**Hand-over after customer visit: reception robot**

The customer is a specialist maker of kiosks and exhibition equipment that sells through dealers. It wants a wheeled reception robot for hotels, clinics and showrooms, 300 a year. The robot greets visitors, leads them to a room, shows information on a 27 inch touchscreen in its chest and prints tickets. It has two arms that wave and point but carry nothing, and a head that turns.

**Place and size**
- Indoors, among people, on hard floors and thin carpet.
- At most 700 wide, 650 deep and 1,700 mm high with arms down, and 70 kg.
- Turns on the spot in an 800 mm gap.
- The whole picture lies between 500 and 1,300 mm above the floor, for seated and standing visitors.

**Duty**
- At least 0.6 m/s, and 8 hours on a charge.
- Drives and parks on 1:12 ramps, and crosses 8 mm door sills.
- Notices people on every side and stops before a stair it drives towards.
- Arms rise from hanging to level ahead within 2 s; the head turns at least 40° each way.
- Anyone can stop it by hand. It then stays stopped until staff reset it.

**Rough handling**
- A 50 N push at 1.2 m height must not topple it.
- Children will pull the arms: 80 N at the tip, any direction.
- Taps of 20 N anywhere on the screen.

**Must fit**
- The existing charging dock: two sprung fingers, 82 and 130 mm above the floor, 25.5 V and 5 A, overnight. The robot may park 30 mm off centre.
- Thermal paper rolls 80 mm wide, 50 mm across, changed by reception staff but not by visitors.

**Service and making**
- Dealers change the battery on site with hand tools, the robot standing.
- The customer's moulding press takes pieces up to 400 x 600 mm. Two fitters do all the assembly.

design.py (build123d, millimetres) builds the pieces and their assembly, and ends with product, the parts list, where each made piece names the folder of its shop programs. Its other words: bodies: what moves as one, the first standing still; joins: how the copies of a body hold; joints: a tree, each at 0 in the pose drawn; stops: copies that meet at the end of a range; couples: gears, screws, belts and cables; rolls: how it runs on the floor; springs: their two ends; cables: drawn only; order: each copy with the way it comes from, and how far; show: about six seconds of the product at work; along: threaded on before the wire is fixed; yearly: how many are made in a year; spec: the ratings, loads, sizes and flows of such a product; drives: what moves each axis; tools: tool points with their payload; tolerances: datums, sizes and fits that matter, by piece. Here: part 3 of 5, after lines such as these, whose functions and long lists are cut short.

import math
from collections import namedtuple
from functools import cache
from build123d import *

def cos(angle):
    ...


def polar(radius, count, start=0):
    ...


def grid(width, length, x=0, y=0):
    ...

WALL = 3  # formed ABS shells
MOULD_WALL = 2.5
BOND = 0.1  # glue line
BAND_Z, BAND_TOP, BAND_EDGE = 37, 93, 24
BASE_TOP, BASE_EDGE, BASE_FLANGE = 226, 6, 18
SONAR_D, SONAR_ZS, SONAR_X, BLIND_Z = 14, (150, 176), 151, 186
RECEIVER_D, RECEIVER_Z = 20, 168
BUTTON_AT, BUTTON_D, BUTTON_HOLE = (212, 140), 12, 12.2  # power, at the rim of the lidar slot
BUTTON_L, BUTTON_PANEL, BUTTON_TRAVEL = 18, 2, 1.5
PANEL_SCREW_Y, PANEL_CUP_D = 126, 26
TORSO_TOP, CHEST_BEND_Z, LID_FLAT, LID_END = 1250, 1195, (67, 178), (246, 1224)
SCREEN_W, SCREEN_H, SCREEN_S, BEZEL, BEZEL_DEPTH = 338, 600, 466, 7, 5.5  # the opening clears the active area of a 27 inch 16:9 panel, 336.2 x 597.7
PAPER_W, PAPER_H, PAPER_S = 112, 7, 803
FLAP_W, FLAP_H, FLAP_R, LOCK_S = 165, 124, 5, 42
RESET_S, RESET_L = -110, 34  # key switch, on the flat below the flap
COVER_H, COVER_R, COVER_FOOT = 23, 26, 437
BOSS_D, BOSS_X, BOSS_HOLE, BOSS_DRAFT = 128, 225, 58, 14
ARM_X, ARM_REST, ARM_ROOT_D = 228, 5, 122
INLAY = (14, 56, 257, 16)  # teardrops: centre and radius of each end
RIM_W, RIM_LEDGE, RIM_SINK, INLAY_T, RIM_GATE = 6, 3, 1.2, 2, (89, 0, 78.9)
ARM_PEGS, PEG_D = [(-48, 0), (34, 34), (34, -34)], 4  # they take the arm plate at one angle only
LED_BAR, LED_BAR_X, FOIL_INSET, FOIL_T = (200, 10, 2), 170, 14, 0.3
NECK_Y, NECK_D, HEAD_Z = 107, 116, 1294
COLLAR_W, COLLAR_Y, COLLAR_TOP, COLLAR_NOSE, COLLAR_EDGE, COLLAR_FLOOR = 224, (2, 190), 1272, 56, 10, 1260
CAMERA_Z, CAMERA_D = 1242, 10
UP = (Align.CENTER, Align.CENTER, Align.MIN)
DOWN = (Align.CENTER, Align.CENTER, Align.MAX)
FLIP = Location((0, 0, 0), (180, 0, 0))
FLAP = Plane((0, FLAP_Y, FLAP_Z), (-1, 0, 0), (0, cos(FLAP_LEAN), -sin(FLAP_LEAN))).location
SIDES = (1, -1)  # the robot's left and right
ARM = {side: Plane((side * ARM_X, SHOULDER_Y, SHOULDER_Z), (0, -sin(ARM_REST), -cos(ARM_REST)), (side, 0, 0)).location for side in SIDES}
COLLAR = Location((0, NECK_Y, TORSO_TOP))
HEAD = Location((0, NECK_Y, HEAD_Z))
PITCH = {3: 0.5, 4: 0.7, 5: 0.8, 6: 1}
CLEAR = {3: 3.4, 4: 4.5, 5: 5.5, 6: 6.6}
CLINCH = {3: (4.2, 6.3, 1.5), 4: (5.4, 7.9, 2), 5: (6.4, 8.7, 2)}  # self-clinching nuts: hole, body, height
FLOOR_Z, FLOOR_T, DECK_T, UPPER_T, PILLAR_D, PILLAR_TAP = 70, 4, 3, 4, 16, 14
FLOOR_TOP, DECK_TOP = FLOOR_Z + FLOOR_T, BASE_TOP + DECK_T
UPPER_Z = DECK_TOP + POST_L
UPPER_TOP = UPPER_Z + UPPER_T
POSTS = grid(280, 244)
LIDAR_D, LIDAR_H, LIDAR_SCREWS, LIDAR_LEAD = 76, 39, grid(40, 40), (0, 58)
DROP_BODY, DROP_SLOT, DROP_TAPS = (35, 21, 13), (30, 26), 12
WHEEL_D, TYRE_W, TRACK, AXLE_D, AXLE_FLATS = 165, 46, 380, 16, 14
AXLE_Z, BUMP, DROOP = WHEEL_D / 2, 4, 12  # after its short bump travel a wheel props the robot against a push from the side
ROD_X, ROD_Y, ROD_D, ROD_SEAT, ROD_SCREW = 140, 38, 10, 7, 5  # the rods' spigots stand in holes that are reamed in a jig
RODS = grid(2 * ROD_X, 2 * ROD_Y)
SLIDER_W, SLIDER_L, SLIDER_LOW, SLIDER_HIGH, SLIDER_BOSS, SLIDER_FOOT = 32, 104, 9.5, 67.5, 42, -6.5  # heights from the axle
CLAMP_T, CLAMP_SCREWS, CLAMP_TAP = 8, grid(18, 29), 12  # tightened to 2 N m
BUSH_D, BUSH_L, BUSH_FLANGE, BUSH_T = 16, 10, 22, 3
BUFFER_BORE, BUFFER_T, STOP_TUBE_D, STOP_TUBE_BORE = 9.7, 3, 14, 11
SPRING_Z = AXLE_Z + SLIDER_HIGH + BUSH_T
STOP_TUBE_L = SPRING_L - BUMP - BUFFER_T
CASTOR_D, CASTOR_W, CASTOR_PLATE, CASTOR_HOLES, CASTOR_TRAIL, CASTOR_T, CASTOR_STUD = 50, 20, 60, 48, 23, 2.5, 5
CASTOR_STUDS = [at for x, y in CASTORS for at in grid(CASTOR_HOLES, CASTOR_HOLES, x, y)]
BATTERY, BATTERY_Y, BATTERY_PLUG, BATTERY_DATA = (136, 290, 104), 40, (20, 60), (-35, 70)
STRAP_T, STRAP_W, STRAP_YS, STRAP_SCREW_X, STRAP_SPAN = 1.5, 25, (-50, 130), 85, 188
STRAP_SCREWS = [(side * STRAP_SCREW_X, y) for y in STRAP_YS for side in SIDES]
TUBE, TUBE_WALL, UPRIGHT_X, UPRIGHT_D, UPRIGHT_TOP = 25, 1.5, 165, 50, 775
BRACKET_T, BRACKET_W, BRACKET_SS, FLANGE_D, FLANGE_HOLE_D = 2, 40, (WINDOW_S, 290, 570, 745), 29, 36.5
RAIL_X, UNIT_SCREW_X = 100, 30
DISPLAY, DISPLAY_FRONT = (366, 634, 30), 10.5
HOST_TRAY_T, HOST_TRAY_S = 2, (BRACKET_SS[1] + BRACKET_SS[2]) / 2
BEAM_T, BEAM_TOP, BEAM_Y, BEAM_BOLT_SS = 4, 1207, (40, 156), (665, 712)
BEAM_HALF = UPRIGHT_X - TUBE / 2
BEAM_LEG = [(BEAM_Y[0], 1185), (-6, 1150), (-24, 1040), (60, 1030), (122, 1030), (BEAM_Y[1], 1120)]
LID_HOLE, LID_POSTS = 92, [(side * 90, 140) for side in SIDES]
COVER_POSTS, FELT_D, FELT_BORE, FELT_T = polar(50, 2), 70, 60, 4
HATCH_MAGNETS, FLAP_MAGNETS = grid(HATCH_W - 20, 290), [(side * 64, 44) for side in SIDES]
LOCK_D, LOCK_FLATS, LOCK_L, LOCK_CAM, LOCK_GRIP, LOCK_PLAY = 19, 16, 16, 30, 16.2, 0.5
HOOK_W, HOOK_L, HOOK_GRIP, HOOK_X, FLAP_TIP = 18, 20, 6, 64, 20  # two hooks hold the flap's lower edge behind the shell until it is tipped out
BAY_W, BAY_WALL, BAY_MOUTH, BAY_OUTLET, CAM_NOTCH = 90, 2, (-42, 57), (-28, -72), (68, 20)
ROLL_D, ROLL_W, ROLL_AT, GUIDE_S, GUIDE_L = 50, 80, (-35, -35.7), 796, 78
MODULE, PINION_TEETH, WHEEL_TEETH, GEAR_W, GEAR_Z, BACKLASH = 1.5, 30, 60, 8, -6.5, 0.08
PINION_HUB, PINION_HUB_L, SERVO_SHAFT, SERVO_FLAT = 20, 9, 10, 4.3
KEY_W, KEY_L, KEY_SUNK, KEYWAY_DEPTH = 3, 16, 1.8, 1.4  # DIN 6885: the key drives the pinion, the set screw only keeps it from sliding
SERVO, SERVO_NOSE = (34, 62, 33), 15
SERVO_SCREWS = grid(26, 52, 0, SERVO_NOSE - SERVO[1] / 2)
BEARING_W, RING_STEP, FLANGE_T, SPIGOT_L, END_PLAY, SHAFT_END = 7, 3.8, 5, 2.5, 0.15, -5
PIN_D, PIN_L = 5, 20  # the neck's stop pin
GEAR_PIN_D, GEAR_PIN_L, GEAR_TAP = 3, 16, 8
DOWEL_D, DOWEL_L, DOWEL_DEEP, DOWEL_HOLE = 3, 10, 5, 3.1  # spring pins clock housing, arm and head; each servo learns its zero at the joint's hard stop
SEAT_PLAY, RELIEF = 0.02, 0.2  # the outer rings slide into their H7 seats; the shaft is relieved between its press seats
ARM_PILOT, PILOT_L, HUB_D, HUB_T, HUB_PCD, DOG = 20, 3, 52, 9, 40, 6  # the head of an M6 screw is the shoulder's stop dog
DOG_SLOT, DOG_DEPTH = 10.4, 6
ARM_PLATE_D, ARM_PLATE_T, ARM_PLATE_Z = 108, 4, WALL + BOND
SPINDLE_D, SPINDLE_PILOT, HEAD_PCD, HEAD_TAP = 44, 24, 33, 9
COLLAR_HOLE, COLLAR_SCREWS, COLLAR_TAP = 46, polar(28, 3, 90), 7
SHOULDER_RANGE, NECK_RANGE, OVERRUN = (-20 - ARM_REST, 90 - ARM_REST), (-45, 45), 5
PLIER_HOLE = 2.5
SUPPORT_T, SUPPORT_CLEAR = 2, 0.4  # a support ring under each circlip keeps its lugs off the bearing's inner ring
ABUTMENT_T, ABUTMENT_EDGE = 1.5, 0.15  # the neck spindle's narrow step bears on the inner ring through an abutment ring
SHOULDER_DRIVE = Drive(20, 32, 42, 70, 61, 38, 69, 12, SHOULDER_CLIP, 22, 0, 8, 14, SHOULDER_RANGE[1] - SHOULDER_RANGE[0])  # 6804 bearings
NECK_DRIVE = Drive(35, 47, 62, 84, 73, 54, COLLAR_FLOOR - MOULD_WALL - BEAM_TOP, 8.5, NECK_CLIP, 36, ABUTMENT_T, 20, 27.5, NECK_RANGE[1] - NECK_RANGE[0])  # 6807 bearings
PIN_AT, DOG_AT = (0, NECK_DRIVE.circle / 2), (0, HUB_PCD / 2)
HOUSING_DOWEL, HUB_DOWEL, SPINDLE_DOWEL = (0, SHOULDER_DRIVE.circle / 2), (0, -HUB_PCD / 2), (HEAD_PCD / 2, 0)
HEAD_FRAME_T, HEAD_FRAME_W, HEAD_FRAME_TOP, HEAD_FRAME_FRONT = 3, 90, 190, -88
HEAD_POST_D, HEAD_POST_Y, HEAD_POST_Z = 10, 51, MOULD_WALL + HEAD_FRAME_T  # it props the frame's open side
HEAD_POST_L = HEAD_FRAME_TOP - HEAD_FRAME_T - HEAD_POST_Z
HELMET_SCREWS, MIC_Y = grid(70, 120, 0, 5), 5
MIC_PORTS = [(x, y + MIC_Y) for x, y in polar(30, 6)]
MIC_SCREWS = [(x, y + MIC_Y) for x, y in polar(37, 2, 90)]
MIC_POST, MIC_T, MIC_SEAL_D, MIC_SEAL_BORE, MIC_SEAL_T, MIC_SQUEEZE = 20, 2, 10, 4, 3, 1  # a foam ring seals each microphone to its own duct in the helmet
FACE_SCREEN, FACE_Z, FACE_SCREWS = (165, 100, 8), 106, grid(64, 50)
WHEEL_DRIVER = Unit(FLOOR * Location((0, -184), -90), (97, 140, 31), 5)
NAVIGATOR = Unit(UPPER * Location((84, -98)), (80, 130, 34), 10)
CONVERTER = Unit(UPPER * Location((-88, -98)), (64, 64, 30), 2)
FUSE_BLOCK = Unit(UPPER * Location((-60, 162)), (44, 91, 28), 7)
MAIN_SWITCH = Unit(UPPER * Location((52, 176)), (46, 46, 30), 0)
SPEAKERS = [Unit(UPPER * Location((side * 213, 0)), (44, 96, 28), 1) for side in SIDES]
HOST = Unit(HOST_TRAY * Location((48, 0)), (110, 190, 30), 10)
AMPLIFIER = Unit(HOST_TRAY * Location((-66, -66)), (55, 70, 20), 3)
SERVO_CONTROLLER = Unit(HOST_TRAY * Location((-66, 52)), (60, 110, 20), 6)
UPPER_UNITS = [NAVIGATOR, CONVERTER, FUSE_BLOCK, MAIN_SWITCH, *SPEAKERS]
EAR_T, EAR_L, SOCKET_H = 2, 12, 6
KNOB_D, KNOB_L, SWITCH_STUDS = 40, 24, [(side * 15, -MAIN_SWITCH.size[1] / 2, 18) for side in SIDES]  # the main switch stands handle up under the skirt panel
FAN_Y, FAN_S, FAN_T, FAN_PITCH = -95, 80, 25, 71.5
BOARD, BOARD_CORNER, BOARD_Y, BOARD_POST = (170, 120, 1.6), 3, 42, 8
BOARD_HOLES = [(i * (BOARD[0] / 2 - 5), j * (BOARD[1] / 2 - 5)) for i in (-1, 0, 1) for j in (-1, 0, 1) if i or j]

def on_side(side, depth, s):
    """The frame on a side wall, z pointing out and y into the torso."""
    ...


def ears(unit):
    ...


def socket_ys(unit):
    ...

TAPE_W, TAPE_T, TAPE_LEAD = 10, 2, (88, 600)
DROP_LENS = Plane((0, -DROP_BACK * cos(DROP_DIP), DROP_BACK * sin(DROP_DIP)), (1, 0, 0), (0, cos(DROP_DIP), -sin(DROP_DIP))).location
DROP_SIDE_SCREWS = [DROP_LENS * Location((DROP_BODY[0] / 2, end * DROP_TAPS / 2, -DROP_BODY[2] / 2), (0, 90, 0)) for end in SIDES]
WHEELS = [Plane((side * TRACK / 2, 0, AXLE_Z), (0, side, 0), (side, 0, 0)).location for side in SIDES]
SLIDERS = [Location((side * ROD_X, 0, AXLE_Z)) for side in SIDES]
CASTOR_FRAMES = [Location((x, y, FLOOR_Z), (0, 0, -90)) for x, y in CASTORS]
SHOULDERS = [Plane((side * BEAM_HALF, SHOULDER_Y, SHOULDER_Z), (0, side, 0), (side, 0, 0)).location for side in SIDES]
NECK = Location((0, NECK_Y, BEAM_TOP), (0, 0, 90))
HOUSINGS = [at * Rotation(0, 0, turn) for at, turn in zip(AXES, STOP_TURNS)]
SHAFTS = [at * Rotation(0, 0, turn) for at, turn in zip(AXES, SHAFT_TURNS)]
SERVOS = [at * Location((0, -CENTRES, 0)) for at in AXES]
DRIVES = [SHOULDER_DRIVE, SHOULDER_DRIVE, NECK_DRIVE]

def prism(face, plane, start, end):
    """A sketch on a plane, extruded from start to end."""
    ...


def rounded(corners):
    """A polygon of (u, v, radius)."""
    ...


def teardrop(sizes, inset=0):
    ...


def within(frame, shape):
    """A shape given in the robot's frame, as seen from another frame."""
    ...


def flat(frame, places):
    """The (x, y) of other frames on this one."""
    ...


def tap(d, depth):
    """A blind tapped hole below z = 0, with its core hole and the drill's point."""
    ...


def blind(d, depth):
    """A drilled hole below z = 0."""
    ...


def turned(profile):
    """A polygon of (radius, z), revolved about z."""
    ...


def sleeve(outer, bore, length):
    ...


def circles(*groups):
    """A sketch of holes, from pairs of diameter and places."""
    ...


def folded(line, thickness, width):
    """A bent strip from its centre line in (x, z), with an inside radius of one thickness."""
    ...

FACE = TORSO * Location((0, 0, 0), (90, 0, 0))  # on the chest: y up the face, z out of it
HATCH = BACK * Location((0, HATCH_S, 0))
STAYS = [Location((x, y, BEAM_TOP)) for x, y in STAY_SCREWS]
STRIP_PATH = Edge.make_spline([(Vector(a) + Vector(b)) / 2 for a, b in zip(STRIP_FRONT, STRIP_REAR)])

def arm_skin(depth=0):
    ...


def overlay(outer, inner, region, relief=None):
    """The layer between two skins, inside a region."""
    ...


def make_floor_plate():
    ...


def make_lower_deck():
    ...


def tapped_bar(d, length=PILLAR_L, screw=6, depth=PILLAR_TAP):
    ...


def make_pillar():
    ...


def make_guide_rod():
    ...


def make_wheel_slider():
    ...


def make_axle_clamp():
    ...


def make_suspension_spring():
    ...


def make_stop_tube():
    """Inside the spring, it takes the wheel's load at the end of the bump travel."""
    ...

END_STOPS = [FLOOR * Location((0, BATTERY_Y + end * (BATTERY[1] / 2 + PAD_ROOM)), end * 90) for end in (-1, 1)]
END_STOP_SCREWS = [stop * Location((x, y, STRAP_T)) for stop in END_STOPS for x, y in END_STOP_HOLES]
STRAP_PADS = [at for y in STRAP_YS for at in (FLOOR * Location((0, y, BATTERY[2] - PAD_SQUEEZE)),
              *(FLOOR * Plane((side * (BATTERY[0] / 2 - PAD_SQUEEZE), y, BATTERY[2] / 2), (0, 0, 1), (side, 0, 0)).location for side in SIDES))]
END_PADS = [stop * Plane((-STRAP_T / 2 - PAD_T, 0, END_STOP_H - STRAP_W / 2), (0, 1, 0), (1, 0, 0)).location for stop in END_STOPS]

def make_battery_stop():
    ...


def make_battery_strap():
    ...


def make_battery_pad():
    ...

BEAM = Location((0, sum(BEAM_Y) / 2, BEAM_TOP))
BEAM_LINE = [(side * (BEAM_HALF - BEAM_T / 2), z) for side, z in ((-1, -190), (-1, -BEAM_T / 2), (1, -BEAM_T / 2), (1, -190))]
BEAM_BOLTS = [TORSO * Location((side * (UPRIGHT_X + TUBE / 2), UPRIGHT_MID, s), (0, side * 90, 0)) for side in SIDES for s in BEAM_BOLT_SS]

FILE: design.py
def make_shoulder_beam():
    """A bent channel: the neck stands on its web, the shoulders on its legs."""
    with BuildPart() as beam:
        add(folded(BEAM_LINE, BEAM_T, 400))
        add(within(BEAM, prism(rounded([(BEAM_Y[1], BEAM_TOP + 5, 0), (BEAM_Y[0], BEAM_TOP + 5, 0), *((y, z, 6) for y, z in BEAM_LEG)]), Plane.YZ, -200, 200)), mode=Mode.INTERSECT)
        for housing, servo, drive in zip(HOUSINGS, SERVOS, DRIVES):
            add(prism(circles((drive.spigot + 0.2, [(0, 0)]), (4, polar(drive.circle / 2, 4, 45))), Plane(BEAM.inverse() * housing), -BEAM_T - 1, 1), mode=Mode.SUBTRACT)
            add(prism(circles((12, [(0, 0)]), (CLEAR[3], SERVO_SCREWS)), Plane(BEAM.inverse() * servo), -BEAM_T - 1, 1), mode=Mode.SUBTRACT)
        with Locations(BEAM.inverse() * HOUSINGS[2] * Location(PIN_AT)):
            Cylinder((PIN_D + 0.1) / 2, 3 * BEAM_T, mode=Mode.SUBTRACT)
        with Locations(*[BEAM.inverse() * at * Location(HOUSING_DOWEL) for at in HOUSINGS[:2]]):
            Cylinder(DOWEL_HOLE / 2, 3 * BEAM_T, mode=Mode.SUBTRACT)
        with Locations(*[BEAM.inverse() * at for at in LID_STANDOFFS + COVER_STANDOFFS + STAYS]):
            Cylinder(4 / 2, 3 * BEAM_T, mode=Mode.SUBTRACT)
        with Locations(*[BEAM.inverse() * at for at in BEAM_BOLTS]):
            Cylinder(CLEAR[6] / 2, 64, mode=Mode.SUBTRACT)
    return beam.part


LID_STANDOFFS = [Location((x, y, BEAM_TOP)) for x, y in LID_POSTS]
COVER_STANDOFFS = [at * Location(xy) for at in SHOULDERS for xy in COVER_POSTS]


# ---- Joints: profiles are (radius, z), from the gear's end outward
def housing_outside(drive):
    return [(drive.spigot / 2 - 0.5, -SPIGOT_L), (drive.spigot / 2, 0.5 - SPIGOT_L), (drive.spigot / 2, 0), (drive.flange / 2, 0), (drive.flange / 2, FLANGE_T), (drive.barrel / 2, FLANGE_T),
            (drive.barrel / 2, drive.length - 0.5), (drive.barrel / 2 - 0.5, drive.length)]


def housing_bore(drive):
    r = (drive.seat + SEAT_PLAY) / 2
    return [(drive.seat / 2 - 2, -SPIGOT_L), (drive.seat / 2 - 2, 0), (r, 0), (r, drive.length - 0.5), (r + 0.5, drive.length)]


def groove_z(drive):
    """The inner flank of the circlip's groove."""
    return drive.length - drive.land + SUPPORT_T


def bearing_housing(drive):
    with BuildPart() as housing:
        add(turned(housing_outside(drive) + housing_bore(drive)[::-1]))
        with Locations((0, 0, groove_z(drive))):  # groove to DIN 472
            Cylinder(drive.clip.groove / 2, drive.clip.slot, align=UP, mode=Mode.SUBTRACT)
        add(prism(circles((CLEAR[4], polar(drive.circle / 2, 4, 45))), Plane.XY, -1, FLANGE_T + 1), mode=Mode.SUBTRACT)
    return housing.part


def stop_slot(drive, at, width):
    """The slot in which a joint's stop runs; it ends a little past the controller's range."""
    half = drive.swing / 2 + OVERRUN
    with BuildSketch() as slot:
        SlotArc(CenterArc((0, 0), at[1], 90 - half, 2 * half, mode=Mode.PRIVATE), width)
    return slot.face()


def make_shoulder_housing():
    with BuildPart() as housing:
        add(bearing_housing(SHOULDER_DRIVE))
        add(prism(stop_slot(SHOULDER_DRIVE, DOG_AT, DOG_SLOT), Plane.XY.offset(SHOULDER_DRIVE.length), -DOG_DEPTH, 1), mode=Mode.SUBTRACT)
        with Locations(HOUSING_DOWEL):
            Hole(DOWEL_D / 2)
    return housing.part


NECK_COLLAR_SCREWS = flat(NECK, [COLLAR * Location(at) for at in COLLAR_SCREWS])


def make_neck_housing():
    with BuildPart() as housing:
        add(bearing_housing(NECK_DRIVE))
        with Locations(PIN_AT):
            Hole(PIN_D / 2)
        with Locations(*[(x, y, NECK_DRIVE.length) for x, y in NECK_COLLAR_SCREWS]):
            add(tap(3, COLLAR_TAP), mode=Mode.SUBTRACT)
    return housing.part


def spacer_sizes(drive):
    """Between the outer rings: outside, bore, length."""
    return drive.seat - 0.2, drive.seat - 4, drive.length - drive.land - 2 * BEARING_W - 0.1


def make_shoulder_spacer():
    return sleeve(*spacer_sizes(SHOULDER_DRIVE))


def make_neck_spacer():
    return sleeve(*spacer_sizes(NECK_DRIVE))


def inner_spacer_profile(drive):
    """Between the inner rings, so that the shaft is pressed in without loading the balls; its body centres it in the outer spacer."""
    land, body, length = (drive.shaft + RING_STEP) / 2 - 0.1, spacer_sizes(drive)[1] / 2 - 0.3, drive.length - drive.land - 2 * BEARING_W
    end = [(drive.shaft / 2 + 0.05, 0), (land, 0), (land, 1.5), (body, 1.5)]
    return end + [(r, length - z) for r, z in end[::-1]]


def make_shoulder_inner_spacer():
    return turned(inner_spacer_profile(SHOULDER_DRIVE))


def make_neck_inner_spacer():
    return turned(inner_spacer_profile(NECK_DRIVE))


def support_sizes(drive):
    """Between the outer ring and the circlip: outside, bore, thickness."""
    return spacer_sizes(drive)[0], drive.shaft + RING_STEP + 2 * SUPPORT_CLEAR, SUPPORT_T


def make_shoulder_support_ring():
    return sleeve(*support_sizes(SHOULDER_DRIVE))


def make_neck_support_ring():
    return sleeve(*support_sizes(NECK_DRIVE))


def abutment_sizes(drive):
    """Outside, bore, thickness: the section of the inner spacer's ends."""
    (bore, _), (land, _), *_ = inner_spacer_profile(drive)
    return 2 * land, 2 * bore, drive.abutment


def make_neck_abutment_ring():
    """It goes in before the circlip; the support ring centres it until the spindle comes."""
    with BuildPart() as ring:
        add(sleeve(*abutment_sizes(NECK_DRIVE)))
        chamfer(ring.edges().filter_by(GeomType.CIRCLE).sort_by(SortBy.RADIUS)[:2], ABUTMENT_EDGE)
    return ring.part


def shaft_relief(drive):
    r, low, high = drive.shaft / 2, BEARING_W + 2, drive.length - drive.land - BEARING_W - 2
    return [(r, low), (r - RELIEF, low + 1), (r - RELIEF, high - 1), (r, high)]


def journal(drive):
    r, top = drive.shaft / 2, drive.length - drive.land + drive.abutment
    return [(r - 0.5, SHAFT_END), (r, SHAFT_END + 0.5), (r, top), (drive.step / 2, top)]


HUB_Z, SPINDLE_TOP = ARM_X + ARM_PLATE_Z - BEAM_HALF, HEAD_Z - BEAM_TOP
SHOULDER_SHAFT = [*journal(SHOULDER_DRIVE), (journal(SHOULDER_DRIVE)[-1][0], HUB_Z - HUB_T), (HUB_D / 2, HUB_Z - HUB_T), (HUB_D / 2, HUB_Z), (ARM_PILOT / 2, HUB_Z),
                  (ARM_PILOT / 2, HUB_Z + PILOT_L - 0.5), (ARM_PILOT / 2 - 0.5, HUB_Z + PILOT_L)]
NECK_SPINDLE = [*journal(NECK_DRIVE), (journal(NECK_DRIVE)[-1][0], NECK_DRIVE.length - 2), (SPINDLE_D / 2, NECK_DRIVE.length - 2), (SPINDLE_D / 2, SPINDLE_TOP), (SPINDLE_PILOT / 2, SPINDLE_TOP),
                (SPINDLE_PILOT / 2, SPINDLE_TOP + 5), (SPINDLE_PILOT / 2 - 0.5, SPINDLE_TOP + 5.5)]


def hollow_shaft(profile, drive):
    with BuildPart() as shaft:
        add(turned([*profile[:2], *shaft_relief(drive), *profile[2:], (drive.bore / 2, profile[-1][1]), (drive.bore / 2, SHAFT_END)]))
        with Locations(*[Location((x, y, SHAFT_END)) * FLIP for x, y in polar(drive.gear_circle / 2, 4, 45)]):
            add(tap(3, GEAR_TAP), mode=Mode.SUBTRACT)
        with Locations(Location((drive.gear_circle / 2, 0, SHAFT_END)) * FLIP):
            add(blind(GEAR_PIN_D, GEAR_TAP), mode=Mode.SUBTRACT)
    return shaft.part


def make_shoulder_shaft():
    with BuildPart() as shaft:
        add(hollow_shaft(SHOULDER_SHAFT, SHOULDER_DRIVE))
        add(prism(circles((4, polar(HUB_PCD / 2, 4, 45)), (DOG, [DOG_AT])), Plane.XY, HUB_Z - HUB_T, HUB_Z), mode=Mode.SUBTRACT)
        with Locations((*HUB_DOWEL, HUB_Z)):
            add(blind(DOWEL_D, DOWEL_DEEP), mode=Mode.SUBTRACT)
    return shaft.part


def make_arm_plate():
    """Bonded into the arm's root, so that the screws clamp metal on metal.."""
    with BuildPart() as plate:
        with BuildSketch():
            Circle(ARM_PLATE_D / 2)
            add(circles((ARM_PILOT + 0.3, [(0, 0)]), (CLEAR[4], polar(HUB_PCD / 2, 4, 45)), (PEG_D + 0.1, ARM_PEGS), (DOWEL_HOLE, [(HUB_PCD / 2, 0)])), mode=Mode.SUBTRACT)
        extrude(amount=ARM_PLATE_T)
    return plate.part


def make_neck_spindle():
    with BuildPart() as spindle:
        add(hollow_shaft(NECK_SPINDLE, NECK_DRIVE))
        with Locations(*[(x, y, SPINDLE_TOP) for x, y in polar(HEAD_PCD / 2, 4, 45)]):
            add(tap(4, HEAD_TAP), mode=Mode.SUBTRACT)
        with Locations((*SPINDLE_DOWEL, SPINDLE_TOP)):
            add(blind(DOWEL_D, DOWEL_DEEP), mode=Mode.SUBTRACT)
    return spindle.part


def gear_outline(teeth):
    """Involute teeth of 20 degrees; one lies on +x."""
    pitch = MODULE * teeth / 2
    base, tip, root = pitch * cos(20), pitch + MODULE, pitch - 1.25 * MODULE
    involute = lambda r: math.sqrt(max((r / base) ** 2 - 1, 0)) - math.acos(min(base / r, 1))
    half = lambda r: (math.pi * MODULE / 2 - BACKLASH) / (2 * pitch) + involute(pitch) - involute(r)
    at = lambda r, angle: (r * math.cos(angle), r * math.sin(angle))
    edges, step = [], 2 * math.pi / teeth
    for k in range(teeth):
        edges += [Edge.make_three_point_arc(*[at(r, k * step + way * half(r)) for r in (root, pitch, tip)]) for way in (-1, 1)]
        edges += [Edge.make_line(at(tip, k * step - half(tip)), at(tip, k * step + half(tip))), Edge.make_line(at(root, k * step + half(root)), at(root, (k + 1) * step - half(root)))]
    return Face(Wire(edges))


def gear_hub(drive):
    """Radius of the hub, which retains the inner bearing, and of its recess, which pilots on the shaft."""
    return (drive.shaft + RING_STEP) / 2 - 0.1, drive.shaft / 2 + 0.02


def gear_wheel(drive):
    hub, recess = gear_hub(drive)
    with BuildPart() as wheel:
        add(prism(gear_outline(WHEEL_TEETH), Plane.XY, GEAR_Z - GEAR_W, GEAR_Z))
        with Locations((0, 0, GEAR_Z)):
            Cylinder(hub, -GEAR_Z - END_PLAY, align=UP)
        with Locations((0, 0, SHAFT_END)):
            Cylinder(recess, 10, align=UP, mode=Mode.SUBTRACT)
        holes = circles((drive.bore, [(0, 0)]), (CLEAR[3], polar(drive.gear_circle / 2, 4, 45)), (GEAR_PIN_D, [(drive.gear_circle / 2, 0)]))
        add(prism(holes, Plane.XY, GEAR_Z - GEAR_W, 0), mode=Mode.SUBTRACT)
    return wheel.part


def make_shoulder_gear():
    return gear_wheel(SHOULDER_DRIVE)


def make_neck_gear():
    with BuildPart() as wheel:
        add(gear_wheel(NECK_DRIVE))
        add(prism(stop_slot(NECK_DRIVE, PIN_AT, PIN_D + 1), Plane.XY, GEAR_Z - GEAR_W, GEAR_Z), mode=Mode.SUBTRACT)
    return wheel.part


SET_SCREW_Z = GEAR_Z - GEAR_W - PINION_HUB_L / 2
KEY_SEAT = Location((SERVO_SHAFT / 2 - KEY_SUNK, 0, GEAR_Z - KEY_L / 2), (0, 90, 0))


def make_pinion():
    with BuildPart() as pinion:
        add(prism(gear_outline(PINION_TEETH), Plane.XY, GEAR_Z - GEAR_W, GEAR_Z))
        with Locations((0, 0, GEAR_Z - GEAR_W)):
            Cylinder(PINION_HUB / 2, PINION_HUB_L, align=DOWN)
        Hole(SERVO_SHAFT / 2)
        Box(SERVO_SHAFT / 2 + KEYWAY_DEPTH, KEY_W, 60, align=(Align.MIN, Align.CENTER, Align.MAX), mode=Mode.SUBTRACT)
        with Locations(Location((0, 0, SET_SCREW_Z), (0, -90, 0))):
            Cylinder(4 / 2, PINION_HUB, align=UP, mode=Mode.SUBTRACT)
    return pinion.part


# ---- Head frame: its x points to the rear
HEAD_FRAME = HEAD * Rotation(0, 0, 90)
HEAD_FRAME_LINE = [(HEAD_POST_Y + 7, MOULD_WALL + HEAD_FRAME_T / 2), (-34, MOULD_WALL + HEAD_FRAME_T / 2), (HEAD_FRAME_FRONT + HEAD_FRAME_T / 2, 56),
                   (HEAD_FRAME_FRONT + HEAD_FRAME_T / 2, HEAD_FRAME_TOP - HEAD_FRAME_T / 2), (78, HEAD_FRAME_TOP - HEAD_FRAME_T / 2)]
FACE_MOUNT = HEAD * Location((0, HEAD_FRAME_FRONT, FACE_Z), (90, 0, 0))


def make_head_frame():
    head = Plane(HEAD_FRAME.inverse() * HEAD)
    with BuildPart() as frame:
        add(folded(HEAD_FRAME_LINE, HEAD_FRAME_T, HEAD_FRAME_W))
        for side in SIDES:  # the foot's corners clear the bowl
            add(prism(rounded([(side * x, y, 0) for x, y in ((10, HEAD_POST_Y + 7), (HEAD_FRAME_W / 2, 34), (HEAD_FRAME_W / 2, HEAD_POST_Y + 7))]), head, 0, 8), mode=Mode.SUBTRACT)
        add(prism(circles((SPINDLE_PILOT + 0.2, [(0, 0)]), (CLEAR[4], [*polar(HEAD_PCD / 2, 4, 45), (0, HEAD_POST_Y)]), (DOWEL_HOLE, [SPINDLE_DOWEL[::-1]])), head, 0, 8), mode=Mode.SUBTRACT)
        add(prism(circles((52, [(0, MIC_Y)]), (CLINCH[4][0], HELMET_SCREWS), (CLEAR[4], [(0, HEAD_POST_Y)]), (3, MIC_SCREWS)), head, HEAD_FRAME_TOP - 5, HEAD_FRAME_TOP + 1), mode=Mode.SUBTRACT)
        add(prism(circles((30, [(0, 0)]), (CLEAR[3], FACE_SCREWS)), Plane(HEAD_FRAME.inverse() * FACE_MOUNT), -5, 1), mode=Mode.SUBTRACT)
    return frame.part


def make_microphone_seal():
    return sleeve(MIC_SEAL_D, MIC_SEAL_BORE, MIC_SEAL_T)


def make_head_post():
    return tapped_bar(HEAD_POST_D, HEAD_POST_L, 4, HEAD_TAP)


def make_power_board():
    with BuildPart() as board:
        with BuildSketch():
            RectangleRounded(*BOARD[:2], BOARD_CORNER)
            add(circles((3.2, BOARD_HOLES)), mode=Mode.SUBTRACT)
        extrude(amount=BOARD[2])
    return board.part


# ---- Bought: fasteners
CAP_HEAD = {3: (5.5, 3, 2.5), 4: (7, 4, 3), 5: (8.5, 5, 4), 6: (10, 6, 5)}  # ISO 4762: diameter, height, key

BUTTON_HEAD = {3: (5.7, 1.65, 2), 4: (7.6, 2.2, 2.5), 5: (9.5, 2.75, 3), 6: (10.5, 3.3, 4)}  # ISO 7380
LOCK_NUT = {5: (8, 4.7, 6.2), 6: (10, 5.2, 7)}  # ISO 7040: across flats, thread, height


def socket_screw(head, top, key, d, length):
    with BuildPart() as screw:
        add(turned([(0, -length), (d / 2, -length), (d / 2, 0), *head, (0, top)]))
        with BuildSketch(Plane.XY.offset(top)):
            RegularPolygon(key / 2, 6, major_radius=False)
        extrude(amount=-0.55 * max(top, 2), mode=Mode.SUBTRACT)
    return screw.part


@cache
def make_cap_screw(d, length):
    across, high, key = CAP_HEAD[d]
    return socket_screw([(across / 2, 0), (across / 2, high)], high, key, d, length)


@cache
def make_button_screw(d, length):
    across, high, key = BUTTON_HEAD[d]
    return socket_screw([(across / 2, 0), (across / 2, high / 4), (0.7 * key, high)], high, key, d, length)


def make_set_screw():
    with BuildPart() as screw:
        Cylinder(4 / 2, 6, align=DOWN)
        with BuildSketch():
            RegularPolygon(1, 6, major_radius=False)
        extrude(amount=-2, mode=Mode.SUBTRACT)
    return screw.part


def make_tapping_screw():
    with BuildPart() as screw:
        add(turned([(0, -22), (1.75, -19.2), (1.75, 0), (3.3, 0), (3.3, 1.5), (2.1, 2.6), (0, 2.6)]))
        with Locations((0, 0, 2.6)):
            Box(3.4, 0.8, 3, mode=Mode.SUBTRACT)
            Box(0.8, 3.4, 3, mode=Mode.SUBTRACT)
    return screw.part


def hexagon(across, bore, height):
    with BuildPart() as nut:
        with BuildSketch():
            RegularPolygon(across / 2, 6, major_radius=False)
            Circle(bore / 2, mode=Mode.SUBTRACT)
        extrude(amount=height)
    return nut.part


def make_lock_nut(d):
    across, body, high = LOCK_NUT[d]
    with BuildPart() as nut:
        add(hexagon(across, d, body))
        add(turned([(d / 2, body), (0.47 * across, body), (0.47 * across, high - 0.7), (0.4 * across, high), (d / 2, high)]))
    return nut.part


def make_clinch_nut(d):
    hole, body, high = CLINCH[d]
    return turned([(d / 2, -0.9), (hole / 2, -0.9), (hole / 2, 0), (body / 2, 0), (body / 2, high), (d / 2, high)])


def make_spring_pin(d, length):
    """ISO 8752, as fitted; it hangs below z = 0."""
    r, wall = d / 2, d / 5
    with BuildPart() as pin:
        add(turned([(r - wall, 0), (r - wall / 2, 0), (r, -wall), (r, wall - length), (r - wall / 2, -length), (r - wall, -length)]))
        Box(0.12 * d, d, length, align=(Align.CENTER, Align.MAX, Align.MAX), mode=Mode.SUBTRACT)
    return pin.part


def make_grommet(hole, plate):
    """Its flange lies on z = 0."""
    r = hole / 2
    return turned([(r - 2, 2), (r + 2, 2), (r + 2, 0), (r + 0.15, 0), (r + 0.15, -plate), (r + 0.8, -plate), (r - 0.5, -plate - 2), (r - 2, -plate - 2)])


def make_insert(length):
    return turned([(2, 0), (2.5, 0), (2.5, -length), (2, -length)])


def make_key(width=KEY_W):
    with BuildPart() as key:
        with BuildSketch():
            SlotOverall(KEY_L, width)
        extrude(amount=KEY_W)
    return key.part


STUD_L = {3: 6, 4: 8}


@cache
def make_standoff(d, length):
    with BuildPart() as standoff:
        with BuildSketch():
            RegularPolygon(CAP_HEAD[d][0] / 2, 6, major_radius=False)
        extrude(amount=length)
        Cylinder(d / 2, STUD_L[d], align=DOWN)
        with Locations((0, 0, length)):
            Hole(d / 2, min(length - 2, 8))
    return standoff.part


def make_outer_ring(drive):
    r, bore = drive.seat / 2, (drive.shaft + RING_STEP + 0.1) / 2
    return turned([(bore, 0), (r - 0.3, 0), (r, 0.3), (r, BEARING_W - 0.3), (r - 0.3, BEARING_W), (bore, BEARING_W)])


def make_inner_ring(drive):
    r, rim = drive.shaft / 2, (drive.shaft + RING_STEP) / 2
    return turned([(rim, 0), (rim, BEARING_W), (r + 0.3, BEARING_W), (r, BEARING_W - 0.3), (r, 0.3), (r + 0.3, 0)])


def make_snap_ring(clip):
    """Bore circlip DIN 472, sprung into its groove; the gap is at -y."""
    outer = clip.groove / 2
    reach, across = outer - clip.lug + PLIER_HOLE, clip.gap / 2 + PLIER_HOLE  # a plier hole from the middle of the ring, and of the gap
    turn = math.degrees(math.asin(across / reach))
    with BuildPart() as ring:
        with BuildSketch() as outline:
            Circle(outer + clip.back)
            with Locations((0, -0.2 * clip.back)):
                Circle(outer - 0.8 * clip.back, mode=Mode.SUBTRACT)  # off centre: the ring thins toward its lugs
            with Locations(Rotation(0, 0, turn) * Location((-clip.gap / 4, -outer))):
                Rectangle(2 * PLIER_HOLE + clip.gap / 2, 2 * clip.lug)
            mirror(about=Plane.YZ)
            Circle(outer, mode=Mode.INTERSECT)
            Rectangle(clip.gap, 2 * outer, align=(Align.CENTER, Align.MAX), mode=Mode.SUBTRACT)
            fillet(outline.vertices(), 0.2 * clip.back)
            with Locations(*[(side * across, -reach * cos(turn)) for side in SIDES]):
                Circle(PLIER_HOLE / 2, mode=Mode.SUBTRACT)
        extrude(amount=clip.thick)
    return ring.part


def make_bush():
    r, foot = ROD_D / 2, BUSH_T - BUSH_L
    return turned([(r, foot), (BUSH_D / 2 - 0.4, foot), (BUSH_D / 2, foot + 0.4), (BUSH_D / 2, 0), (BUSH_FLANGE / 2, 0), (BUSH_FLANGE / 2, BUSH_T), (r, BUSH_T)])


# ---- Bought: wheels
def make_hub_motor_stator():
    inner = ROD_X - SLIDER_W / 2 - 3 - TRACK / 2
    with BuildPart() as stator:
        add(turned([(0, inner), (AXLE_D / 2, inner), (AXLE_D / 2, inner + SLIDER_W + 3), (11, inner + SLIDER_W + 3), (11, -24), (8.5, -24), (8.5, -14), (56, -14), (56, 14), (8.5, 14), (8.5, 19), (0, 19)]))
        with Locations(*[(0, side * (AXLE_FLATS / 2 + 2), inner) for side in SIDES]):
            Box(AXLE_D, 4, SLIDER_W + 3, align=UP, mode=Mode.SUBTRACT)
        with Locations((0, 0, inner)):
            Cylinder(4, 12, align=UP, mode=Mode.SUBTRACT)  # the lead leaves through the axle
    return stator.part


def make_hub_motor_rotor():
    half = TYRE_W / 2
    return turned([(8.55, -half), (30, -half), (40, 3 - half), (66, 3 - half), (66, half - 3), (40, half - 3), (30, half), (0, half), (0, 19.2), (8.55, 19.2), (8.55, 14.3), (56.5, 14.3), (56.5, -14.3), (8.55, -14.3)])


def make_hub_motor_tyre():
    with BuildPart() as tyre:
        with BuildSketch(Plane.XZ):
            add(rounded([(66, -TYRE_W / 2, 0), (WHEEL_D / 2, -TYRE_W / 2, 9), (WHEEL_D / 2, TYRE_W / 2, 9), (66, TYRE_W / 2, 0)]))
        revolve(axis=Axis.Z)
    return tyre.part


CASTOR_AXLE = Location((-CASTOR_TRAIL, 0, CASTOR_D / 2 - FLOOR_Z), (90, 0, 0))


def make_castor_plate():
    with BuildPart() as plate:
        with BuildSketch():
            RectangleRounded(CASTOR_PLATE, CASTOR_PLATE, 5)
            add(circles((6.2, grid(CASTOR_HOLES, CASTOR_HOLES))), mode=Mode.SUBTRACT)
        extrude(amount=-CASTOR_T)
        add(turned([(0, -1), (15, -1), (18, -5.9), (4, -5.9), (4, -12.1), (6, -12.1), (4, -14), (0, -14)]))  # upper race and king pin
    return plate.part


def make_castor_fork():
    axle = CASTOR_AXLE.position
    with BuildPart() as fork:
        with BuildSketch(Plane.XZ):
            Polygon((20, -10), (-20, -10), (axle.X - 8, axle.Z), (axle.X - 4, axle.Z - 7), (axle.X + 5, axle.Z - 7), (20, -18), align=None)
        extrude(amount=14.5, both=True)
        with Locations((0, 0, -12)):
            Box(100, 25, 60, align=DOWN, mode=Mode.SUBTRACT)
        with Locations((0, 0, -10)):
            Cone(20, 18, 4, align=UP)
        Hole(4.05)
        with Locations(CASTOR_AXLE):
            Cylinder(3, 33)
    return fork.part


def make_castor_wheel():
    with BuildPart() as wheel:
        with Locations(CASTOR_AXLE):
            Cylinder(CASTOR_D / 2, CASTOR_W)
            fillet(wheel.edges().filter_by(GeomType.CIRCLE), 3)
            Cylinder(7, 24.6)
            Cylinder(3.05, 30, mode=Mode.SUBTRACT)
    return wheel.part


# ---- Bought: drives, sensors and electronics
def make_servo_case():
    with BuildPart() as case:
        with BuildSketch():
            with Locations((0, SERVO_NOSE - SERVO[1] / 2)):
                RectangleRounded(*SERVO[:2], 3)
        extrude(amount=SERVO[2])
        add(prism(circles((SERVO_SHAFT + 0.1, [(0, 0)]), (3, SERVO_SCREWS)), Plane.XY, 0, 8), mode=Mode.SUBTRACT)
        with Locations((0, SERVO_NOSE - SERVO[1], 18)):
            Box(14, 8, 7, mode=Mode.SUBTRACT)  # bus socket
    return case.part


def make_servo_output():
    with BuildPart() as output:
        with Locations((0, 0, 7.9)):
            Cylinder(SERVO_SHAFT / 2 - 0.01, 7.9 - GEAR_Z + GEAR_W + PINION_HUB_L, align=DOWN)
        with Locations((-SERVO_FLAT, 0, SET_SCREW_Z)):
            Box(2, SERVO_SHAFT, 6, align=(Align.MAX, Align.CENTER, Align.CENTER), mode=Mode.SUBTRACT)
        with Locations(KEY_SEAT):
            add(make_key(KEY_W - 0.02), mode=Mode.SUBTRACT)  # a P9 seat grips the key
    return output.part


def make_unit(unit, fins=0):
    width, length, height = unit.size
    with BuildPart() as case:
        with BuildSketch():
            RectangleRounded(width, length, 3)
        extrude(amount=height)
        with BuildSketch():
            RectangleRounded(20, length + 2 * EAR_L, 3)
            add(circles((CLEAR[3], flat(unit.at, ears(unit)))), mode=Mode.SUBTRACT)
        extrude(amount=EAR_T)
        for y in socket_ys(unit):
            with Locations((0, y, height + SOCKET_H)):
                Box(18, 12, SOCKET_H, align=DOWN)
                Box(15, 9, 3, mode=Mode.SUBTRACT)
        for k in range(fins):
            with Locations(*[(side * (width / 2 - 5 - 6 * k), 0, height) for side in SIDES]):
                Box(3.5, length, 12, mode=Mode.SUBTRACT)
    return case.part


def make_main_switch():
    with BuildPart() as switch:
        add(make_unit(MAIN_SWITCH))
        with Locations((0, 0, MAIN_SWITCH.size[2])):
            Cylinder(KNOB_D / 2, 6, align=UP)
            Box(10, KNOB_D - 2, KNOB_L, align=UP)  # its handle
        with Locations(*[Location(at, (90, 0, 0)) for at in SWITCH_STUDS]):
            Cylinder(4, 6, align=UP)  # terminals
    return switch.part


def make_speaker():
    with BuildPart() as speaker:
        add(make_unit(SPEAKERS[0]))
        with BuildSketch():
            SlotOverall(76, 34, rotation=90)
        extrude(amount=5, taper=45, mode=Mode.SUBTRACT)  # the cone
    return speaker.part


def make_battery():
    with BuildPart() as battery:
        Box(*BATTERY, align=UP)
        fillet(battery.edges(), 3)
        with Locations((BATTERY_PLUG[0], BATTERY[1] / 2, BATTERY_PLUG[1])):
            Box(24, 16, 12)  # XT90 socket
        with Locations((BATTERY_DATA[0], BATTERY[1] / 2, BATTERY_DATA[1])):
            Box(14, 16, 8)  # RS-485 socket of the protection board
    return battery.part


def make_lidar():
    with BuildPart() as lidar:
        add(turned([(0, 0), (LIDAR_D / 2, 0), (LIDAR_D / 2, 16), (LIDAR_D / 2 - 3, 18), (LIDAR_D / 2 - 5, LIDAR_H - 2), (LIDAR_D / 2 - 8, LIDAR_H), (0, LIDAR_H)]))
        add(prism(circles((3, LIDAR_SCREWS)), Plane.XY, 0, 7), mode=Mode.SUBTRACT)
    return lidar.part


def make_sonar():
    r = SONAR_D / 2 - BOND
    return turned([(0, -18), (r, -18), (r, 0.05), (r + 0.8, 0.05), (r + 0.4, 0.9), (0, 0.9)])


def make_dock_receiver():
    r = RECEIVER_D / 2
    return turned([(0, -20), (r - 2 - BOND, -20), (r - 2 - BOND, -0.5), (r, -0.5), (r, 2), (r - 3, 4), (0, 4)])


def make_drop_sensor():
    """It looks along z."""
    with BuildPart() as sensor:
        Box(*DROP_BODY, align=DOWN)
        with Locations(*polar(8, 2)):
            Cylinder(5, 1, align=DOWN, mode=Mode.SUBTRACT)  # lenses
        with Locations(*[DROP_LENS.inverse() * at for at in DROP_SIDE_SCREWS]):
            Cylinder(3 / 2, 6, align=DOWN, mode=Mode.SUBTRACT)
    return sensor.part


def make_fan_frame():
    with BuildPart() as frame:
        with BuildSketch():
            RectangleRounded(FAN_S, FAN_S, 4)
            add(circles((FAN_S - 3.6, [(0, 0)]), (4.3, grid(FAN_PITCH, FAN_PITCH))), mode=Mode.SUBTRACT)
        extrude(amount=FAN_T)
        with Locations((0, 0, FAN_T)):
            Cylinder(17.5, 3, align=DOWN)
            Box(FAN_S - 1, 4, 3, align=DOWN)
            Box(4, FAN_S - 1, 3, align=DOWN)
    return frame.part


def make_fan_rotor():
    with BuildPart() as rotor:
        with Locations((0, 0, 2)):
            Cylinder(17.5, FAN_T - 5.1, align=UP)
        with PolarLocations(26, 7):
            with Locations((0, 0, 12)):
                Box(20, 20, 1.2, rotation=(45, 0, 0))
    return rotor.part


DISPLAY_FRAME = FACE * Location((0, SCREEN_S, -DISPLAY_FRONT))
RAIL_BACK = UPRIGHT_D - BRACKET_T - DISPLAY_FRONT
RAIL_SCREWS = [(side * RAIL_X, s - SCREEN_S) for s in BRACKET_SS[1:3] for side in SIDES]


def make_display_glass():
    with BuildPart() as glass:
        Box(*DISPLAY[:2], 2.5, align=DOWN)
    return glass.part


def make_display_case():
    with BuildPart() as case:
        with Locations((0, 0, -2.5)):
            Box(*DISPLAY[:2], DISPLAY[2] - 2.5, align=DOWN)
        with Locations(*[(side * RAIL_X, 0, -DISPLAY[2]) for side in SIDES]):
            Box(24, DISPLAY[1] - 120, RAIL_BACK - DISPLAY[2], align=DOWN)
        with Locations((0, HOST_TRAY_S - SCREEN_S, -DISPLAY[2])):
            Box(170, 200, 24, align=DOWN)  # controller box
        with Locations((0, 0, -DISPLAY[2])):
            with GridLocations(270, 50, 2, 11):
                Box(24, 5, 2, mode=Mode.SUBTRACT)  # vents
        add(prism(circles((4, RAIL_SCREWS)), Plane.XY, -RAIL_BACK, 8 - RAIL_BACK), mode=Mode.SUBTRACT)
    return case.part


def make_depth_camera():
    with BuildPart() as camera:
        with BuildSketch():
            SlotOverall(90, 28)
        extrude(amount=RAIL_BACK)
        add(prism(circles((4, polar(UNIT_SCREW_X, 2))), Plane.XY, 0, 8), mode=Mode.SUBTRACT)
        with Locations(*[(x, 0, RAIL_BACK) for x in (-24, 0, 24)]):
            Hole(5, 1)
    return camera.part


def make_printer():
    """Behind its bracket; the guide takes the paper from the bay, and the chute leads the ticket over the display to the slot."""
    slot = PAPER_S - BRACKET_SS[3]
    with BuildPart() as printer:
        with Locations((0, slot + 6, 0)):
            Box(PAPER_W + 4, 96, 56, align=(Align.CENTER, Align.MAX, Align.MAX))
        with Locations((0, slot, 0)):
            Box(PAPER_W + 4, 12, 30, align=UP)
        with Locations((0, slot, 30)):
            Box(84, 2, 40, mode=Mode.SUBTRACT)
        with Locations((0, GUIDE_S - BRACKET_SS[3], -56)):
            Box(BAY_W, 10, GUIDE_L, align=DOWN)
            Box(ROLL_W + 4, 7, GUIDE_L, align=DOWN, mode=Mode.SUBTRACT)
        add(prism(circles((4, polar(UNIT_SCREW_X, 2))), Plane.XY, -8, 0), mode=Mode.SUBTRACT)
    return printer.part


def make_face_screen():
    with BuildPart() as screen:
        Box(*FACE_SCREEN, align=UP)
        add(prism(circles((3, FACE_SCREWS)), Plane.XY, 0, 6), mode=Mode.SUBTRACT)
        Box(18, 10, 6, align=DOWN)  # socket
    return screen.part


def make_microphone_ring():
    with BuildPart() as ring:
        with BuildSketch():
            with Locations((0, MIC_Y)):
                Circle(41)
            add(circles((CLEAR[3], MIC_SCREWS)), mode=Mode.SUBTRACT)
            add(circles((1, MIC_PORTS)), mode=Mode.SUBTRACT)  # the microphones listen through the board
        extrude(amount=MIC_T)
        with Locations(*MIC_PORTS):
            Box(4, 3, 1.2, align=DOWN)
    return ring.part


def make_led_tape():
    """It bends sideways, and is stuck inside the side cover, over the windows under the light strip."""
    stations = [0.03 + 0.85 * k / 12 for k in range(13)]
    left, right = ([STRIP_PATH @ t + (STRIP_PATH % t).rotate(Axis.Z, 90) * (side * TAPE_W / 2) for t in stations] for side in SIDES)
    with BuildPart() as tape:
        with BuildSketch():
            with BuildLine():
                Spline(*left)
                Spline(*right)
                Line(left[0], right[0])
                Line(left[-1], right[-1])
            make_face()
        extrude(amount=TAPE_T, dir=(0, 0, 1))
    return tape.part


def make_led_bar():
    with BuildPart() as bar:
        Box(*LED_BAR, align=UP)
    return bar.part


def make_touch_foil():
    """Stuck under the light rim, so that it senses a hand through rim and inlay."""
    return overlay(arm_skin(RIM_SINK), arm_skin(RIM_SINK + FOIL_T), prism(teardrop(INLAY, FOIL_INSET), Plane.XY, 42, 100))


def make_button_body():
    tabs = [(side * 2.5, 0) for side in SIDES]
    with BuildPart() as body:
        add(turned([(0, -BUTTON_L), (5, -BUTTON_L), (5, -12), (BUTTON_D / 2, -12), (BUTTON_D / 2, 0), (7, 0), (7, 0.7), (6.2, 1.5), (4.6, 1.5), (4.6, -2.6), (0, -2.6)]))
        with Locations(*at_z(tabs, -BUTTON_L)):
            Box(0.5, 2.2, 5, align=DOWN)
        with Locations(*at_z(tabs, -BUTTON_L - 3, Rotation(0, 90, 0))):
            Cylinder(0.6, 1, mode=Mode.SUBTRACT)
    return body.part


def make_button_cap():
    with BuildPart() as cap:
        with Locations((0, 0, -1)):
            Cylinder(4.5, 4.5, align=UP)
        fillet(cap.edges().sort_by(Axis.Z)[-1], 0.25)
    return cap.part


def make_button_nut():
    with BuildPart() as nut:
        with BuildSketch(Plane.XY.offset(-BUTTON_PANEL)):
            RegularPolygon(7, 6, major_radius=False)
            Circle(BUTTON_D / 2 + 0.04, mode=Mode.SUBTRACT)
        extrude(amount=-3)
    return nut.part


def make_coin_screw():
    with BuildPart() as screw:
        add(turned([(0, -12), (3, -12), (3, 0), (8, 0), (8, 3.5), (7, 4.5), (0, 4.5)]))
        with Locations((0, 0, 4.5)):
            Box(16, 2.4, 2.5, align=DOWN, mode=Mode.SUBTRACT)
    return screw.part


def make_thumb_screw():
    with BuildPart() as screw:
        add(turned([(0, -8), (2, -8), (2, 0), (4, 0), (4, 6), (8, 6), (8, 9.5), (0, 9.5)]))
        with PolarLocations(8, 24):
            Box(0.6, 0.6, 10, rotation=(0, 0, 45), align=UP, mode=Mode.SUBTRACT)  # knurl
    return screw.part


def make_stop_body():
    return turned([(0, -13), (11, -13), (11, 0), (14.7, 0), (14.7, 9), (9.1, 9), (9.1, -3), (0, -3)])


def make_stop_head():
    with BuildPart() as head:
        with BuildSketch(Plane.XZ):
            add(rounded([(0, 4, 0), (9, 4, 0), (9, 15, 0), (19, 15, 1.5), (19, 28, 7), (0, 28, 0)]))
        revolve(axis=Axis.Z)
    return head.part


def make_stop_contacts():
    with BuildPart() as contacts:
        with Locations((0, 0, -13)):
            Box(20, 30, 34, align=DOWN)
    return contacts.part


def lock_section(play=0):
    with BuildSketch() as section:
        Circle(LOCK_D / 2 + play)
        Rectangle(LOCK_FLATS + 2 * play, 2 * LOCK_D, mode=Mode.INTERSECT)
    return section.sketch


def make_lock_barrel():
    with BuildPart() as barrel:
        add(prism(lock_section(), Plane.XY, -LOCK_L, 0))
        Cone(12.5, 11, 2.5, align=UP)
        Hole(6.55)
    return barrel.part


def make_reset_switch():
    """Its flats keep it from turning with the key."""
    with BuildPart() as switch:
        add(prism(lock_section(), Plane.XY, -RESET_L, 0))
        Cone(12.5, 11, 2.5, align=UP)
        with Locations((0, 0, 2.5)):
            Box(2.3, 7.8, 10, mode=Mode.SUBTRACT)  # keyway
    return switch.part


def make_lock_plug():
    with BuildPart() as plug:
        with Locations((0, 0, 2.5)):
            Cylinder(6.5, LOCK_GRIP + 2.5, align=DOWN)
            Box(2.3, 7.8, 10, mode=Mode.SUBTRACT)
    return plug.part


def make_lock_cam():
    with BuildPart() as cam:
        with BuildSketch(Plane.XY.offset(-LOCK_GRIP)):
            SlotCenterPoint((0, (LOCK_CAM - 8) / 2), (0, 0), 16)
        extrude(amount=-2)
    return cam.part


def make_disc(d, height):
    with BuildPart() as disc:
        Cylinder(d / 2, height, align=UP)
    return disc.part


# ---- Places and names for the assembly
def at_z(places, z, turn=Location()):
    return [Location((x, y, z)) * turn for x, y in places]


def on(frames, places, z=0, turn=Location()):
    return [frame * at for frame in frames for at in at_z(places, z, turn)]


def lifted(frames, z, turn=Location()):
    return on(frames, [(0, 0)], z, turn)


def put(piece, places):
    return [at * piece for at in places]


def names(piece, *numbers):
    """Copies by number; a pair (first, last) gives all between."""
    return [f"{piece}-{k}" for n in numbers for k in (range(n[0], n[1] + 1) if isinstance(n, tuple) else [n])]


def way(frame, sign=1):
    return [round(v, 5) for v in Plane(frame).z_dir * sign]


def step(copies, direction, travel):
    return {"put": copies if isinstance(copies, list) else [copies], "from": list(direction), "travel": travel}


def bearing_places(frames, drive):
    return [at * Location((0, 0, z)) for at in frames for z in (0, drive.length - drive.land - BEARING_W)]


def thread(d, start, end, male=False, pitch=None):
    return {"male": male, "d": d, "pitch": pitch or PITCH[d], "from": list(start), "to": list(end)}


def tapped(d, places, start, end):
    return [thread(d, (x, y, start), (x, y, end)) for x, y in places]


def bought(what, grams, material, finish, **more):
    return {"bought": what, "grams": grams, "material": material, "finish": finish, **more}


def standoff(d, length):
    return bought(f"hexagon standoff M{d} x {length}, male-female", round(0.016 * d * d * length + 1), "brass", "nickel",
                  threads=[thread(d, (0, 0, 0), (0, 0, -STUD_L[d]), True), thread(d, (0, 0, length), (0, 0, length - min(length - 2, 8)))])


UNITS = [WHEEL_DRIVER, *UPPER_UNITS, HOST, AMPLIFIER, SERVO_CONTROLLER]
ARMS = list(ARM.values())
BAND_POST_L, LID_POST_L, COVER_POST_L = FLOOR_Z - BAND_Z - WALL, TORSO_TOP - WALL - BEAM_TOP, round(BOSS_X - MOULD_WALL - BEAM_HALF)
FLANGE_NUTS = lifted([on_side(side, FLANGE_HOLE_D, s) for s in BRACKET_SS[:3] for side in SIDES], -WALL - BRACKET_T - 0.05, FLIP)
DOOR_MAGNETS = on([HATCH], HATCH_MAGNETS) + on([FLAP], FLAP_MAGNETS)
LOCK = FLAP * Location((0, LOCK_S, -BOND))
CAMERA = Location((0, COLLAR_Y[0] + 4, CAMERA_Z), (-90, 0, 0))
TAPE_Z = COVER_H - MOULD_WALL - TAPE_T
HOOKS = on([FLAP], [(side * HOOK_X, HOOK_L / 2 - HOOK_GRIP - FLAP_H / 2) for side in SIDES], -WALL - BOND)
DOWELS = [*on(HOUSINGS[:2], [HOUSING_DOWEL], FLANGE_T), *on(SHAFTS[:2], [HUB_DOWEL], HUB_Z + DOWEL_L - DOWEL_DEEP), *on(SHAFTS[2:], [SPINDLE_DOWEL], SPINDLE_TOP + DOWEL_L - DOWEL_DEEP)]

if __name__ == "__main__":
    assembly = Compound(children=[
        Location((0, 0, FLOOR_Z)) * make_floor_plate(),  # Floor plate-1
        *put(make_castor_plate(), CASTOR_FRAMES),  # Castor plate
        *put(make_castor_fork(), CASTOR_FRAMES),  # Castor fork
        *put(make_castor_wheel(), CASTOR_FRAMES),  # Castor wheel
        *put(make_disc(CASTOR_STUD, 16), at_z(CASTOR_STUDS, FLOOR_TOP, FLIP)),  # Castor stud
        *put(make_lock_nut(CASTOR_STUD), at_z(CASTOR_STUDS, FLOOR_Z - CASTOR_T, FLIP)),  # Castor nut
        *put(make_pillar(), at_z(POSTS, FLOOR_TOP) + at_z([(0, PANEL_SCREW_Y)], UPPER_TOP)),  # Pillar
        *put(make_guide_rod(), at_z(RODS, FLOOR_TOP)),  # Guide rod
        *put(make_button_screw(6, 12), at_z(POSTS, FLOOR_Z, FLIP) + at_z([(0, PANEL_SCREW_Y)], UPPER_Z, FLIP)),  # Pillar screw
        *put(make_button_screw(ROD_SCREW, 12), at_z(RODS, FLOOR_Z, FLIP) + at_z(RODS, DECK_TOP)),  # Rod screw
        *put(sleeve(BUSH_FLANGE, BUFFER_BORE, BUFFER_T), at_z(RODS, FLOOR_TOP)),  # Droop buffer
        *put(sleeve(STOP_TUBE_D, BUFFER_BORE, BUFFER_T), at_z(RODS, SPRING_Z + BUMP)),  # Bump buffer
        *put(make_stop_tube(), at_z(RODS, BASE_TOP - STOP_TUBE_L)),  # Stop tube
        *put(make_suspension_spring(), at_z(RODS, SPRING_Z)),  # Suspension spring
        *put(make_wheel_slider(), SLIDERS),  # Wheel slider
        *put(make_bush(), on(SLIDERS, polar(ROD_Y, 2, -90), SLIDER_HIGH) + on(SLIDERS, polar(ROD_Y, 2, -90), SLIDER_LOW, FLIP)),  # Slider bush
        *put(make_axle_clamp(), lifted(SLIDERS, -AXLE_FLATS / 2 - CLAMP_T)),  # Axle clamp
        *put(make_cap_screw(5, 16), on(SLIDERS, CLAMP_SCREWS, -AXLE_FLATS / 2 - CLAMP_T, FLIP)),  # Clamp screw
        *put(make_hub_motor_stator(), WHEELS),  # Hub motor stator
        *put(make_hub_motor_rotor(), WHEELS),  # Hub motor rotor
        *put(make_hub_motor_tyre(), WHEELS),  # Tyre
        Location((0, BATTERY_Y, FLOOR_TOP)) * make_battery(),  # Battery-1
        *put(make_battery_pad(), STRAP_PADS + END_PADS),  # Battery pad
        *put(make_battery_strap(), at_z([(0, y) for y in STRAP_YS], FLOOR_TOP)),  # Battery strap
        *put(make_battery_stop(), END_STOPS),  # Battery stop
        *put(make_button_screw(4, 6), at_z(STRAP_SCREWS, FLOOR_TOP + STRAP_T) + END_STOP_SCREWS[:2]),  # Strap screw
        *put(make_thumb_screw(), END_STOP_SCREWS[2:]),  # Thumb screw
        WHEEL_DRIVER.at * make_unit(WHEEL_DRIVER, 5),  # Wheel driver-1
        NAVIGATOR.at * make_unit(NAVIGATOR, 4),  # Navigation computer-1
        CONVERTER.at * make_unit(CONVERTER, 3),  # Converter-1
        FUSE_BLOCK.at * make_unit(FUSE_BLOCK),  # Fuse block-1
        MAIN_SWITCH.at * make_main_switch(),  # Main switch-1
        *put(make_speaker(), [unit.at for unit in SPEAKERS]),  # Speaker
        HOST.at * make_unit(HOST, 5),  # Host computer-1
        AMPLIFIER.at * make_unit(AMPLIFIER),  # Amplifier-1
        SERVO_CONTROLLER.at * make_unit(SERVO_CONTROLLER),  # Servo controller-1
        *put(make_button_screw(3, 6), [at for unit in UNITS for at in ears(unit)]),  # Unit screw
        Location((0, 0, BASE_TOP)) * make_lower_deck(),  # Lower deck-1
